We supply wood lathes and tooling to schools and small workshops. Fixed tailstock centres burn the work, and plain cones split softwood, so we need our own live centre with a cup tip.

1. It fits Morse taper 2 quills to ISO 296: 17.780 mm at the gauge line, 1 in 20.02 on the diameter. Our tailstocks eject tooling whose rear end lies 62 to 64 mm behind the gauge line, with a push of up to 900 N.
2. It holds softwood and hardwood with ends down to 22 mm across. It must find a marked centre and must not split softwood.
3. It runs at 3,000 rpm under 400 N of thrust and 120 N sideways at the wood's end, for 1,000 hours. Users wind it in with up to 1,300 N for a few seconds.
4. Under the running loads the wood's end moves sideways by 0.05 mm at most. Runout at the tip is 0.05 mm at most when new.
5. It reaches no more than 50 mm ahead of the gauge line and is no more than 38 mm across. Gouges need room: nothing wider than 28 mm within 15 mm of the wood's end.
6. It lives in fine dust and shavings, which also get into the quill. Nobody will grease it.
7. Whatever finds the mark will wear or chip. The user must be able to renew it with hand tools, without disturbing the bearings.
8. Nothing that turns may catch a sleeve.
9. We need 4,000 a year, in batches, at a factory cost of 20 euros or less, bought parts included.
10. We make lathe and machine tooling: milling, CNC turning, presses, grinding, heat treatment, sheet work, welding and assembly. Regular suppliers cover castings, forgings, fasteners, bearings, plastics, springs and plating.

## Design

## What the wood and the handwheel do to it

Handwheels are not torque wrenches, so I design above the brief's loads:

- running: 500 N of thrust with 150 N sideways at the rim, up to 3,500 rpm
- winding in: 1,500 N of thrust for a few seconds
- ejection: 1,000 N on the rear end

The side force is the awkward one, because it acts on an overhang. The rim ends up 21.3 mm ahead of the bearing's front face and 27.3 mm ahead of its middle. The bearing therefore sees 150 × 27.3 = 4.1 Nm of tilting moment.

## One short bearing that resists tilt

The 50 mm reach and the 0.05 mm limit on sideways movement pull against each other. Spreading bearings apart gives stiffness but costs length.

| Option | Reach from gauge line | Result |
| --- | --- | --- |
| One deep groove bearing, 12 × 28 × 8 | 41.4 mm | Cheapest, but one row resists tilt poorly; I estimate 0.15 mm at the rim |
| Two of these, centres 14 mm apart | 55.4 mm | Too long |
| Matched pair of single-row angular contact bearings, 16 wide | 49.4 mm | Fits, but two matched bearings strain the cost aim |
| One sealed double-row angular contact bearing, 12 × 28 × 12 | 45.4 mm | Chosen |

The rows of the chosen bearing stand back to back, so they act about 14 mm apart. The moment becomes a couple of 4.1 / 0.014 = 290 N.

A 15 mm journal would bring a double-row bearing 32 mm outside. With the same wall the housing would be 37 mm across, which uses nearly all of the 38 mm allowed for strength that isn't needed. The 12 mm journal is strong enough: at its relief, 10.8 mm across with a 4 mm hole, bending is 150 N × 22.8 mm / 121 mm³ = 28 MPa. Even 2.5 times that in the R0.5 corners, 70 MPa, is far below the 300 MPa or more that hardened C45 bears in endless rotation.

Only the inner ring is a tight fit, on a journal of 12.01 mm. The outer ring slides into a 28.02 mm seat and is bonded with retaining compound. A circlip would need a groove of 29.4 mm, which leaves 1.8 mm of wall, and about 3 mm more overhang. The bond covers about 900 mm², so even at 4 MPa it holds 3.6 kN.

## A rim that squeezes, a point that leads

A plain cone pushes the grain apart. A ring round a small point holds it together. The cup is 1.4 mm deep with a 45 degree bevel inside and a steeper one outside. Fully sunk, the rim displaces wood 1.4 mm inwards and only 0.5 mm outwards. The cup's floor then stops it.

The rim is 17.6 mm across at its edge and leaves a mark of 18.6 mm when sunk, which fits on a 22 mm end. The point stands 3.6 mm beyond the rim, so it enters the mark before the rim touches.

Behind the rim the nose widens to 25 mm, enough to cover nearly all of the bearing's front seal. The 33 mm housing starts 19.9 mm behind the face of fully gripped wood, which leaves the gouge its room.

## Renewing the point without touching the bearing

A point in one piece with the nose cannot be renewed alone. A grub screw would put a recess in a turning surface and push the point off centre. I use a separate point in a 1:10 taper socket. Its half angle is 2.9 degrees, against a friction angle of 6.8 degrees at a friction of 0.12, so it holds itself and thrust tightens it.

It is seated with 800 N and freed from behind with about 800 × (0.12 − 0.05) / (0.12 + 0.05) = 330 N. After 1,500 N of thrust that rises to 620 N. The journal's press fit should hold at least 1,100 N, so the point lets go first.

The knock-out rod needs a way through, so the shank is bored 9 mm and the nose 4 mm. An open shank would let shavings in at the rear, so a standard M10 × 1 screw plug closes it. The plug's 14 mm collar also takes the ejector. It is smaller than the taper's 14.8 mm end, so a burr on it stays clear of the quill's socket. The collar ends 62.5 mm behind the gauge line.

## One body from quill to bearing

Housing and shank could be two pieces pressed together, but the joint would add runout and another ground fit. In one piece, seat and taper are ground true to each other.

Thrust crosses a 3 mm floor between bearing and shank. Taken as a strip bent about the 17.6 mm neck, it sees 1,500 N × 4.4 mm / 55 mm = 120 N, and 6 × 120 / 3² = 80 MPa, against a yield point near 1,000 MPa at 42 HRC. The wall round the bearing is 2.25 mm at the grinding relief.

There is no tang. A 100 N push by hand lets the taper hold about 0.7 Nm, and I expect the seals to drag with about 0.02 Nm.

## Materials and routes at 4,000 a year

A forged body blank would save about 0.3 kg of steel each, too little to pay for dies at this volume. The cost aim also settles C45, which hardens without hours of carburising.

| Piece | Material | Process | What the process asks |
| --- | --- | --- | --- |
| Body | Steel C45, about 42 HRC | Turned from bar in two set-ups, hardened; taper, outside, seat and shoulder ground | Wheel run-outs, a centre seat at each end, thread cut before hardening |
| Nose | Steel C45, about 48 HRC | Turned in two set-ups, hardened; journal, shoulder and cones ground, then the socket | R0.5 in the relief and shoulder corners against quench cracks; a 0.2 mm land on the rim |
| Point | Tool steel O1, about 58 HRC | Turned from rod in one set-up, hardened, cone and taper ground | A 0.2 mm flat at the tip, a lead-in at the back |
| Tail plug | Blackened steel | Bought, DIN 908 M10 × 1 | A flat shank end for its collar |
| Bearing | 100Cr6, nitrile seals | Bought, 3001-2RS C3, greased for life | True seats; no fitting force through the balls |

## Order of assembly

1. Stand the nose with its cup's floor on a flat boss, which spares the rim. Press the bearing on by its inner ring.
2. Wet the housing seat with retaining compound, slide the unit in to the shoulder and let it cure.
3. Push the point in and seat it through hardwood with 800 N.
4. Screw in the tail plug until its collar seats.
5. Spin the centre in a master socket. If the point runs out, remove the plug, tap the point free and seat it again turned to where it runs truest. Regrind any over 0.03 mm, and refit the plug.

## Check against the brief

| Need | Verdict |
| --- | --- |
| 1. Quill taper | Met: 17.780 mm, 0.04995 per mm |
| 1. Ejection, length | Met as drawn with 0.5 mm in hand: rear end at 62.5 mm; the tolerances of taper, shank and collar must together stay inside that, and 0.01 mm on the taper's diameter takes 0.2 mm; 1,000 N puts 17 MPa on the collar's seat |
| 1. Ejection, 900 N | Not assured; after 1,300 N of thrust the taper needs about 1,300 × (0.12 − 0.025) / (0.12 + 0.025) = 850 N, but over 900 N once friction passes 0.14, and 980 N after my 1,500 N. The body needs a second way out, such as a jacking nut against the quill, which isn't in the model yet; then to be tested |
| 2. 22 mm ends | Met in size: the 18.6 mm mark leaves 1.7 mm of wood round it; grip to be tested |
| 2. Finds the mark, no splitting | To be tested in several woods |
| 3. Winding in, 1,300 N | Met on catalogue rating: about 3,750 N static against 0.76 × 1,500 = 1,140 N, a factor of 3.3 |
| 3. 1,000 hours at 3,000 rpm | To be tested; estimate 1,400 hours at 3,500 rpm and my higher loads |
| 4. Sideways movement | To be tested; estimate 0.01 to 0.03 mm |
| 4. Runout | To be tested on every piece, limit 0.03 mm |
| 5. Reach, width, gouge room | Met: 45.4 mm; 33 mm; 25 mm wide for the first 18.9 mm behind gripped wood |
| 6. Dust, no greasing | To be tested; two seals, a covered front and a closed rear |
| 7. Renewable point | Met by layout: 5 mm key and a 3.5 mm rod; freeing force to be tested |
| 8. Nothing to catch | Met: all turning surfaces are round |
| 9. 20 euros | Not costed; one bearing, C45 bar and a standard plug serve it, but bought prices and our machining, hardening and assembly times must be added up before release |

Weak spots that remain:

- A handwheel forced to 3 kN cuts the bearing's static factor to 1.6. If all of that fell on the point, freeing it would take about 1.2 kN, which could shift the nose. A way to hold the nose while tapping has to be worked out.
- Hardwood needs a punched or drilled mark. Whether your users make one is a question still open.
- Without its plug the shank ends at 59.5 mm and will not eject.
- Renewing the bearing means heating the housing to break the bond.

design.py (build123d, millimetres) builds the pieces and their assembly, and ends with product, the parts list, where each made piece names the folder of its shop programs. Its other words: bodies: what moves as one, the first standing still; joins: how the copies of a body hold; joints: a tree, each at 0 in the pose drawn; order: each copy with the way it comes from, and how far; show: about six seconds of the product at work; stands: false if it is held, hung or bolted down; mounted: what a wall, door or bench holds; part_of: the larger machine; yearly: how many are made in a year; spec: the ratings, loads, sizes and flows of such a product.

FILE: design.py
"""MT2 live centre with cup and point. Every piece lies along its own Z axis, +Z toward the wood."""
from math import radians, tan

from build123d import *


# Shank: Morse taper 2, ISO 296
GAUGE_D = 17.78
TAPER = 0.04995  # on the diameter
GAUGE_AHEAD = 5
GAUGE_BEHIND = 62.5  # with the plug; 64 at most, and a quill ejects from 62
TAPER_CHAMFER = 0.4
NECK_D, NECK_L, NECK_R, NECK_ANGLE = 17.6, 1, 0.8, 30  # run-out for the wheel
THREAD_D, PITCH, THREAD_L = 10, 1, 12  # M10 x 1 for the plug
BORE_D = THREAD_D - PITCH  # passage for a knock-out rod
CENTRE_D, CENTRE_ANGLE = 11, 30  # 60 degree seats for the grinder's centres

# Sealed double-row angular contact ball bearing 3001-2RS. Its rows stand back to back and take thrust and tilt;
BEARING_BORE, BEARING_D, BEARING_W, BEARING_R = 12, 28, 12, 0.3
INNER_RING_D, SEAL_D, SEAL_SUNK, SEAL_T = 17.1, 25.4, 0.3, 1
RING_GAP = 0.1  # parts the turning ring from the standing one; the seals' lips really touch

# Housing
HOUSING_D, HOUSING_L, HOUSING_CHAMFER = 33, 15.5, 0.5
SEAT_D, SEAT_CHAMFER = BEARING_D + 0.02, 0.3  # H7, a slip fit filled with retaining compound
SEAT_RELIEF_D, SEAT_RELIEF_W = 28.5, 1.5
RECESS_D, RECESS_DEPTH = 25.5, 0.5  # clears seal and inner ring

# Nose; its origin lies on the shoulder that meets the inner ring
NOSE_GAP, NOSE_CHAMFER = 1, 0.3
NOSE_D, STEP_D, CONE_L = 25.2, 20.7, 17
LIP_D, RIM_D, LIP_L = 20, 17.6, 3.3
RIM_LAND, CUP_DEPTH, CUP_ANGLE = 0.2, 1.4, 45
SHOULDER_D = 15  # touches the inner ring only
JOURNAL_D, JOURNAL_L = BEARING_BORE + 0.01, BEARING_W  # m5
JOURNAL_RELIEF_D, JOURNAL_RELIEF_W = 10.8, 1.5
ROOT_R = 0.5  # inside corners, against cracks in the quench
KNOCK_D = 4  # hole through which the point is tapped out
SOCKET_D, SOCKET_DEPTH = 7, 12  # the point's taper runs out in this bore, clear of its floor
MOUTH_D, END_CENTRE_D = 8.5, 7  # 60 degree seats for the grinder's centres, in socket and journal
LEAD_L, LEAD_ANGLE = 1, 30  # lead-in of journal and point

# Point; its origin lies on the cup's floor
POINT_D, POINT_H = 8, 5
TIP_D = 0.2  # a small flat in place of a needle tip
POINT_GRIP, POINT_TAPER = 10, 0.1  # a separate pin, wedged in a self-holding 1:10 taper
POINT_TIGHT = 0.002

PLUG_D, PLUG_H, PLUG_CHAMFER = 14, 3, 0.2
PLUG_L, PLUG_LEAD = 8, 0.6
HEX_AF, HEX_DEPTH = 5.1, 5  # socket for a 5 mm key

# Places along the axis
GAUGE_Z = -HOUSING_L - GAUGE_AHEAD
SHANK_END = GAUGE_Z - GAUGE_BEHIND + PLUG_H
RECESS_Z = -BEARING_W - RECESS_DEPTH
NECK_Z = -HOUSING_L - NECK_L
STEP_Z = NOSE_GAP + CONE_L
RIM_Z = STEP_Z + LIP_L
FLOOR_Z = RIM_Z - CUP_DEPTH
AXIS_H = HOUSING_D / 2


def slope(angle):
    return tan(radians(angle))


def taper_d(z):
    return GAUGE_D + TAPER * (z - GAUGE_Z)


def point_d(depth):
    """The diameter of the point's socket at a depth under the cup's floor."""
    return POINT_D - POINT_TAPER * depth


TAPER_START = NECK_Z - (taper_d(NECK_Z) - NECK_D) / 2 / slope(NECK_ANGLE)
CUP_D = RIM_D - 2 * RIM_LAND
FLOOR_D = CUP_D - 2 * CUP_DEPTH * slope(CUP_ANGLE)
LEAD_W = LEAD_L * slope(LEAD_ANGLE)
WEDGE_D = POINT_D + POINT_TIGHT
WEDGE_END_D = point_d(POINT_GRIP - LEAD_L) + POINT_TIGHT
SOCKET_L = (POINT_D - SOCKET_D) / POINT_TAPER
MOUTH_L = (MOUTH_D - POINT_D) / (2 * slope(CENTRE_ANGLE) - POINT_TAPER)
FROM_BELOW = (Align.CENTER, Align.CENTER, Align.MIN)
FROM_ABOVE = (Align.CENTER, Align.CENTER, Align.MAX)


def circle_at(part, d, z):
    """The round edge of diameter d at height z."""
    return [e for e in part.edges().filter_by(GeomType.CIRCLE)
            if abs(2 * e.radius - d) < 1e-3 and abs(e.arc_center.Z - z) < 1e-3]


def make_body():
    with BuildPart() as body:
        with BuildSketch(Plane.XZ):
            Polygon((0, 0), (0, SHANK_END), (taper_d(SHANK_END) / 2, SHANK_END),
                    (taper_d(TAPER_START) / 2, TAPER_START), (NECK_D / 2, NECK_Z), (NECK_D / 2, -HOUSING_L),
                    (HOUSING_D / 2, -HOUSING_L), (HOUSING_D / 2, 0), align=None)
        revolve(axis=Axis.Z)
        fillet(circle_at(body, NECK_D, -HOUSING_L), NECK_R)
        chamfer(circle_at(body, HOUSING_D, 0) + circle_at(body, HOUSING_D, -HOUSING_L), HOUSING_CHAMFER)
        chamfer(circle_at(body, taper_d(SHANK_END), SHANK_END), TAPER_CHAMFER)
        # Bearing seat, its relief and the recess behind it
        Hole(SEAT_D / 2, BEARING_W)
        chamfer(circle_at(body, SEAT_D, 0), SEAT_CHAMFER)
        with Locations((0, 0, -BEARING_W)):
            Cylinder(SEAT_RELIEF_D / 2, SEAT_RELIEF_W, align=FROM_BELOW, mode=Mode.SUBTRACT)
        Hole(RECESS_D / 2, -RECESS_Z)
        # Through bore with a centre seat at each end, and the plug's thread
        with Locations((0, 0, RECESS_Z), Location((0, 0, SHANK_END), (180, 0, 0))):
            CounterSinkHole(BORE_D / 2, CENTRE_D / 2, counter_sink_angle=2 * CENTRE_ANGLE)
        with Locations((0, 0, SHANK_END)):
            Cylinder(THREAD_D / 2, THREAD_L, align=FROM_BELOW, mode=Mode.SUBTRACT)
    return body.part


def make_nose():
    with BuildPart() as nose:
        with BuildSketch(Plane.XZ):
            Polygon((0, -JOURNAL_L), (JOURNAL_D / 2 - LEAD_W, -JOURNAL_L), (JOURNAL_D / 2, LEAD_L - JOURNAL_L),
                    (JOURNAL_D / 2, -JOURNAL_RELIEF_W), (JOURNAL_RELIEF_D / 2, -JOURNAL_RELIEF_W),
                    (JOURNAL_RELIEF_D / 2, 0), (SHOULDER_D / 2, 0), (SHOULDER_D / 2, NOSE_GAP),
                    (NOSE_D / 2, NOSE_GAP), (STEP_D / 2, STEP_Z), (LIP_D / 2, STEP_Z), (RIM_D / 2, RIM_Z),
                    (0, RIM_Z), align=None)
        revolve(axis=Axis.Z)
        chamfer(circle_at(nose, NOSE_D, NOSE_GAP), NOSE_CHAMFER)
        # Cup, the point's socket, and the knock-out hole with its centre seat
        with Locations((0, 0, FLOOR_Z)):
            Cone(FLOOR_D / 2, CUP_D / 2, CUP_DEPTH, align=FROM_BELOW, mode=Mode.SUBTRACT)
        with BuildSketch(Plane.XZ):
            with Locations((0, FLOOR_Z)):
                Polygon((0, 0), (0, -SOCKET_DEPTH), (SOCKET_D / 2, -SOCKET_DEPTH), (SOCKET_D / 2, -SOCKET_L),
                        (point_d(MOUTH_L) / 2, -MOUTH_L), (MOUTH_D / 2, 0), align=None)
        revolve(axis=Axis.Z, mode=Mode.SUBTRACT)
        with Locations(Location((0, 0, -JOURNAL_L), (180, 0, 0))):
            CounterSinkHole(KNOCK_D / 2, END_CENTRE_D / 2, counter_sink_angle=2 * CENTRE_ANGLE)
        fillet(circle_at(nose, SOCKET_D, FLOOR_Z - SOCKET_DEPTH) + circle_at(nose, SHOULDER_D, NOSE_GAP)
               + circle_at(nose, JOURNAL_RELIEF_D, 0) + circle_at(nose, JOURNAL_RELIEF_D, -JOURNAL_RELIEF_W), ROOT_R)
    return nose.part


def make_point():
    with BuildPart() as point:
        with BuildSketch(Plane.XZ):
            Polygon((0, -POINT_GRIP), (WEDGE_END_D / 2 - LEAD_W, -POINT_GRIP), (WEDGE_END_D / 2, LEAD_L - POINT_GRIP),
                    (WEDGE_D / 2, 0), (TIP_D / 2, POINT_H), (0, POINT_H), align=None)
        revolve(axis=Axis.Z)
    return point.part


def make_tail_plug():
    with BuildPart() as plug:
        Cylinder(PLUG_D / 2, PLUG_H, align=FROM_ABOVE)
        Cylinder(THREAD_D / 2, PLUG_L, align=FROM_BELOW)
        chamfer(circle_at(plug, PLUG_D, -PLUG_H), PLUG_CHAMFER)
        chamfer(circle_at(plug, THREAD_D, PLUG_L), PLUG_LEAD)
        with BuildSketch(Plane.XY.offset(-PLUG_H)):
            RegularPolygon(HEX_AF / 2, 6, major_radius=False)
        extrude(amount=HEX_DEPTH, mode=Mode.SUBTRACT)
    return plug.part


def make_inner_ring():
    with BuildPart() as ring:
        Cylinder(INNER_RING_D / 2, BEARING_W, align=FROM_BELOW)
        Hole(BEARING_BORE / 2)
    return ring.part


def make_outer_ring():
    # Both rows of balls and their cages are drawn solid with the ring, between the recesses for the seals
    with BuildPart() as ring:
        Cylinder(BEARING_D / 2, BEARING_W, align=FROM_BELOW)
        fillet(ring.edges().filter_by(GeomType.CIRCLE), BEARING_R)
        with Locations((0, 0, BEARING_W), Rotation(180, 0, 0)):
            CounterBoreHole(INNER_RING_D / 2 + RING_GAP, SEAL_D / 2, SEAL_SUNK + SEAL_T)
    return ring.part


def make_seal():
    with BuildPart() as seal:
        Cylinder(SEAL_D / 2, SEAL_T, align=FROM_BELOW)
        Hole(INNER_RING_D / 2 + RING_GAP)
    return seal.part


def on_axis(z):
    """The place of a piece whose origin lies z ahead of the housing's face."""
    return Location((-z, 0, AXIS_H), (0, -90, 0))


if __name__ == "__main__":
    seal = make_seal()
    assembly = Compound(children=[
        on_axis(0) * make_body(),  # Body-1
        on_axis(SHANK_END) * make_tail_plug(),  # Tail plug-1
        on_axis(-BEARING_W) * make_outer_ring(),  # Bearing outer ring-1
        on_axis(-BEARING_W) * make_inner_ring(),  # Bearing inner ring-1
        *[on_axis(z) * seal for z in (-SEAL_SUNK - SEAL_T, SEAL_SUNK - BEARING_W)],  # Bearing seal
        on_axis(0) * make_nose(),  # Nose-1
        on_axis(FLOOR_Z) * make_point(),  # Point-1
    ])

BEARING_NAME = "sealed double-row angular contact ball bearing 3001-2RS C3, 12 x 28 x 12"
BEARING = ["Bearing outer ring-1", "Bearing inner ring-1", "Bearing seal-1", "Bearing seal-2"]
product = {
    "name": "MT2 live centre with cup and point",
    "yearly": 4000,
    "part_of": "wood lathe",
    "stands": False,
    "mounted": ["Body-1"],  # wedged in the tailstock quill
    "pieces": {
        "Body": {"folder": "body", "material": "steel C45", "finish": "ground steel",
                 "threads": [{"male": False, "d": THREAD_D, "pitch": PITCH,
                              "from": [0, 0, SHANK_END], "to": [0, 0, SHANK_END + THREAD_L]}]},
        "Nose": {"folder": "nose", "material": "steel C45", "finish": "ground steel"},
        "Point": {"folder": "point", "material": "tool steel O1", "finish": "ground steel"},
        "Tail plug": {"bought": "screw plug DIN 908 M10x1, black steel", "material": "steel", "finish": "blackened steel",
                      "threads": [{"male": True, "d": THREAD_D, "pitch": PITCH, "from": [0, 0, 0], "to": [0, 0, PLUG_L]}]},
        # One bought bearing, which comes greased and with both seals fitted
        "Bearing outer ring": {"bought": BEARING_NAME, "material": "bearing steel 100Cr6", "finish": "ground steel"},
        "Bearing inner ring": {"bought": BEARING_NAME, "material": "bearing steel 100Cr6", "finish": "ground steel"},
        "Bearing seal": {"bought": BEARING_NAME, "material": "rubber NBR", "finish": "black rubber"},
    },
    "bodies": {"body": ["Body-1"], "spindle": ["Nose-1", "Point-1", "Bearing inner ring-1"]},
    "joins": [["Bearing outer ring-1", "Body-1", "glue"],  # retaining compound; the shoulder takes the thrust
              ["Bearing inner ring-1", "Nose-1", "press"],
              ["Point-1", "Nose-1", "press"]],  # wedged in its taper, and tapped out from behind
    "joints": [{"name": "spin", "type": "hinge", "on": "body", "moves": "spindle",
                "at": [0, 0, AXIS_H], "axis": [1, 0, 0]}],
    "order": [
        {"put": ["Body-1"]},
        {"group": "spindle", "steps": [
            {"put": ["Nose-1"]},
            {"put": BEARING, "from": [1, 0, 0], "travel": 15}]},  # pressed on by its inner ring
        {"put": ["@spindle"], "from": [-1, 0, 0], "travel": 20},
        {"put": ["Point-1"], "from": [-1, 0, 0], "travel": 20},
        {"put": ["Tail plug-1"], "from": [1, 0, 0], "travel": 15},
    ],
    "show": [{"move": {"spin": 1440}, "seconds": 6, "steady": True}],
    "spec": {
        "size": [FLOOR_Z + POINT_H - SHANK_END + PLUG_H, HOUSING_D, HOUSING_D],
        "grams": 240,
        # The taper goes into the tailstock quill
        "mates": [["Body-1", "MT2 shank", [-GAUGE_Z, 0, AXIS_H], [1, 0, 0]]],
        # Running thrust, the brief thrust that sinks point and rim, the gouge's side force, and ejection
        "loads": [{"on": "Nose-1", "newtons": 500, "way": [1, 0, 0], "at": [-RIM_Z, 0, AXIS_H]},
                  {"on": "Point-1", "newtons": 1500, "way": [1, 0, 0]},
                  {"on": "Nose-1", "newtons": 150, "way": [0, 0, -1], "at": [-RIM_Z, 0, AXIS_H]},
                  {"on": "Tail plug-1", "newtons": 1000, "way": [-1, 0, 0]}],
    },
}
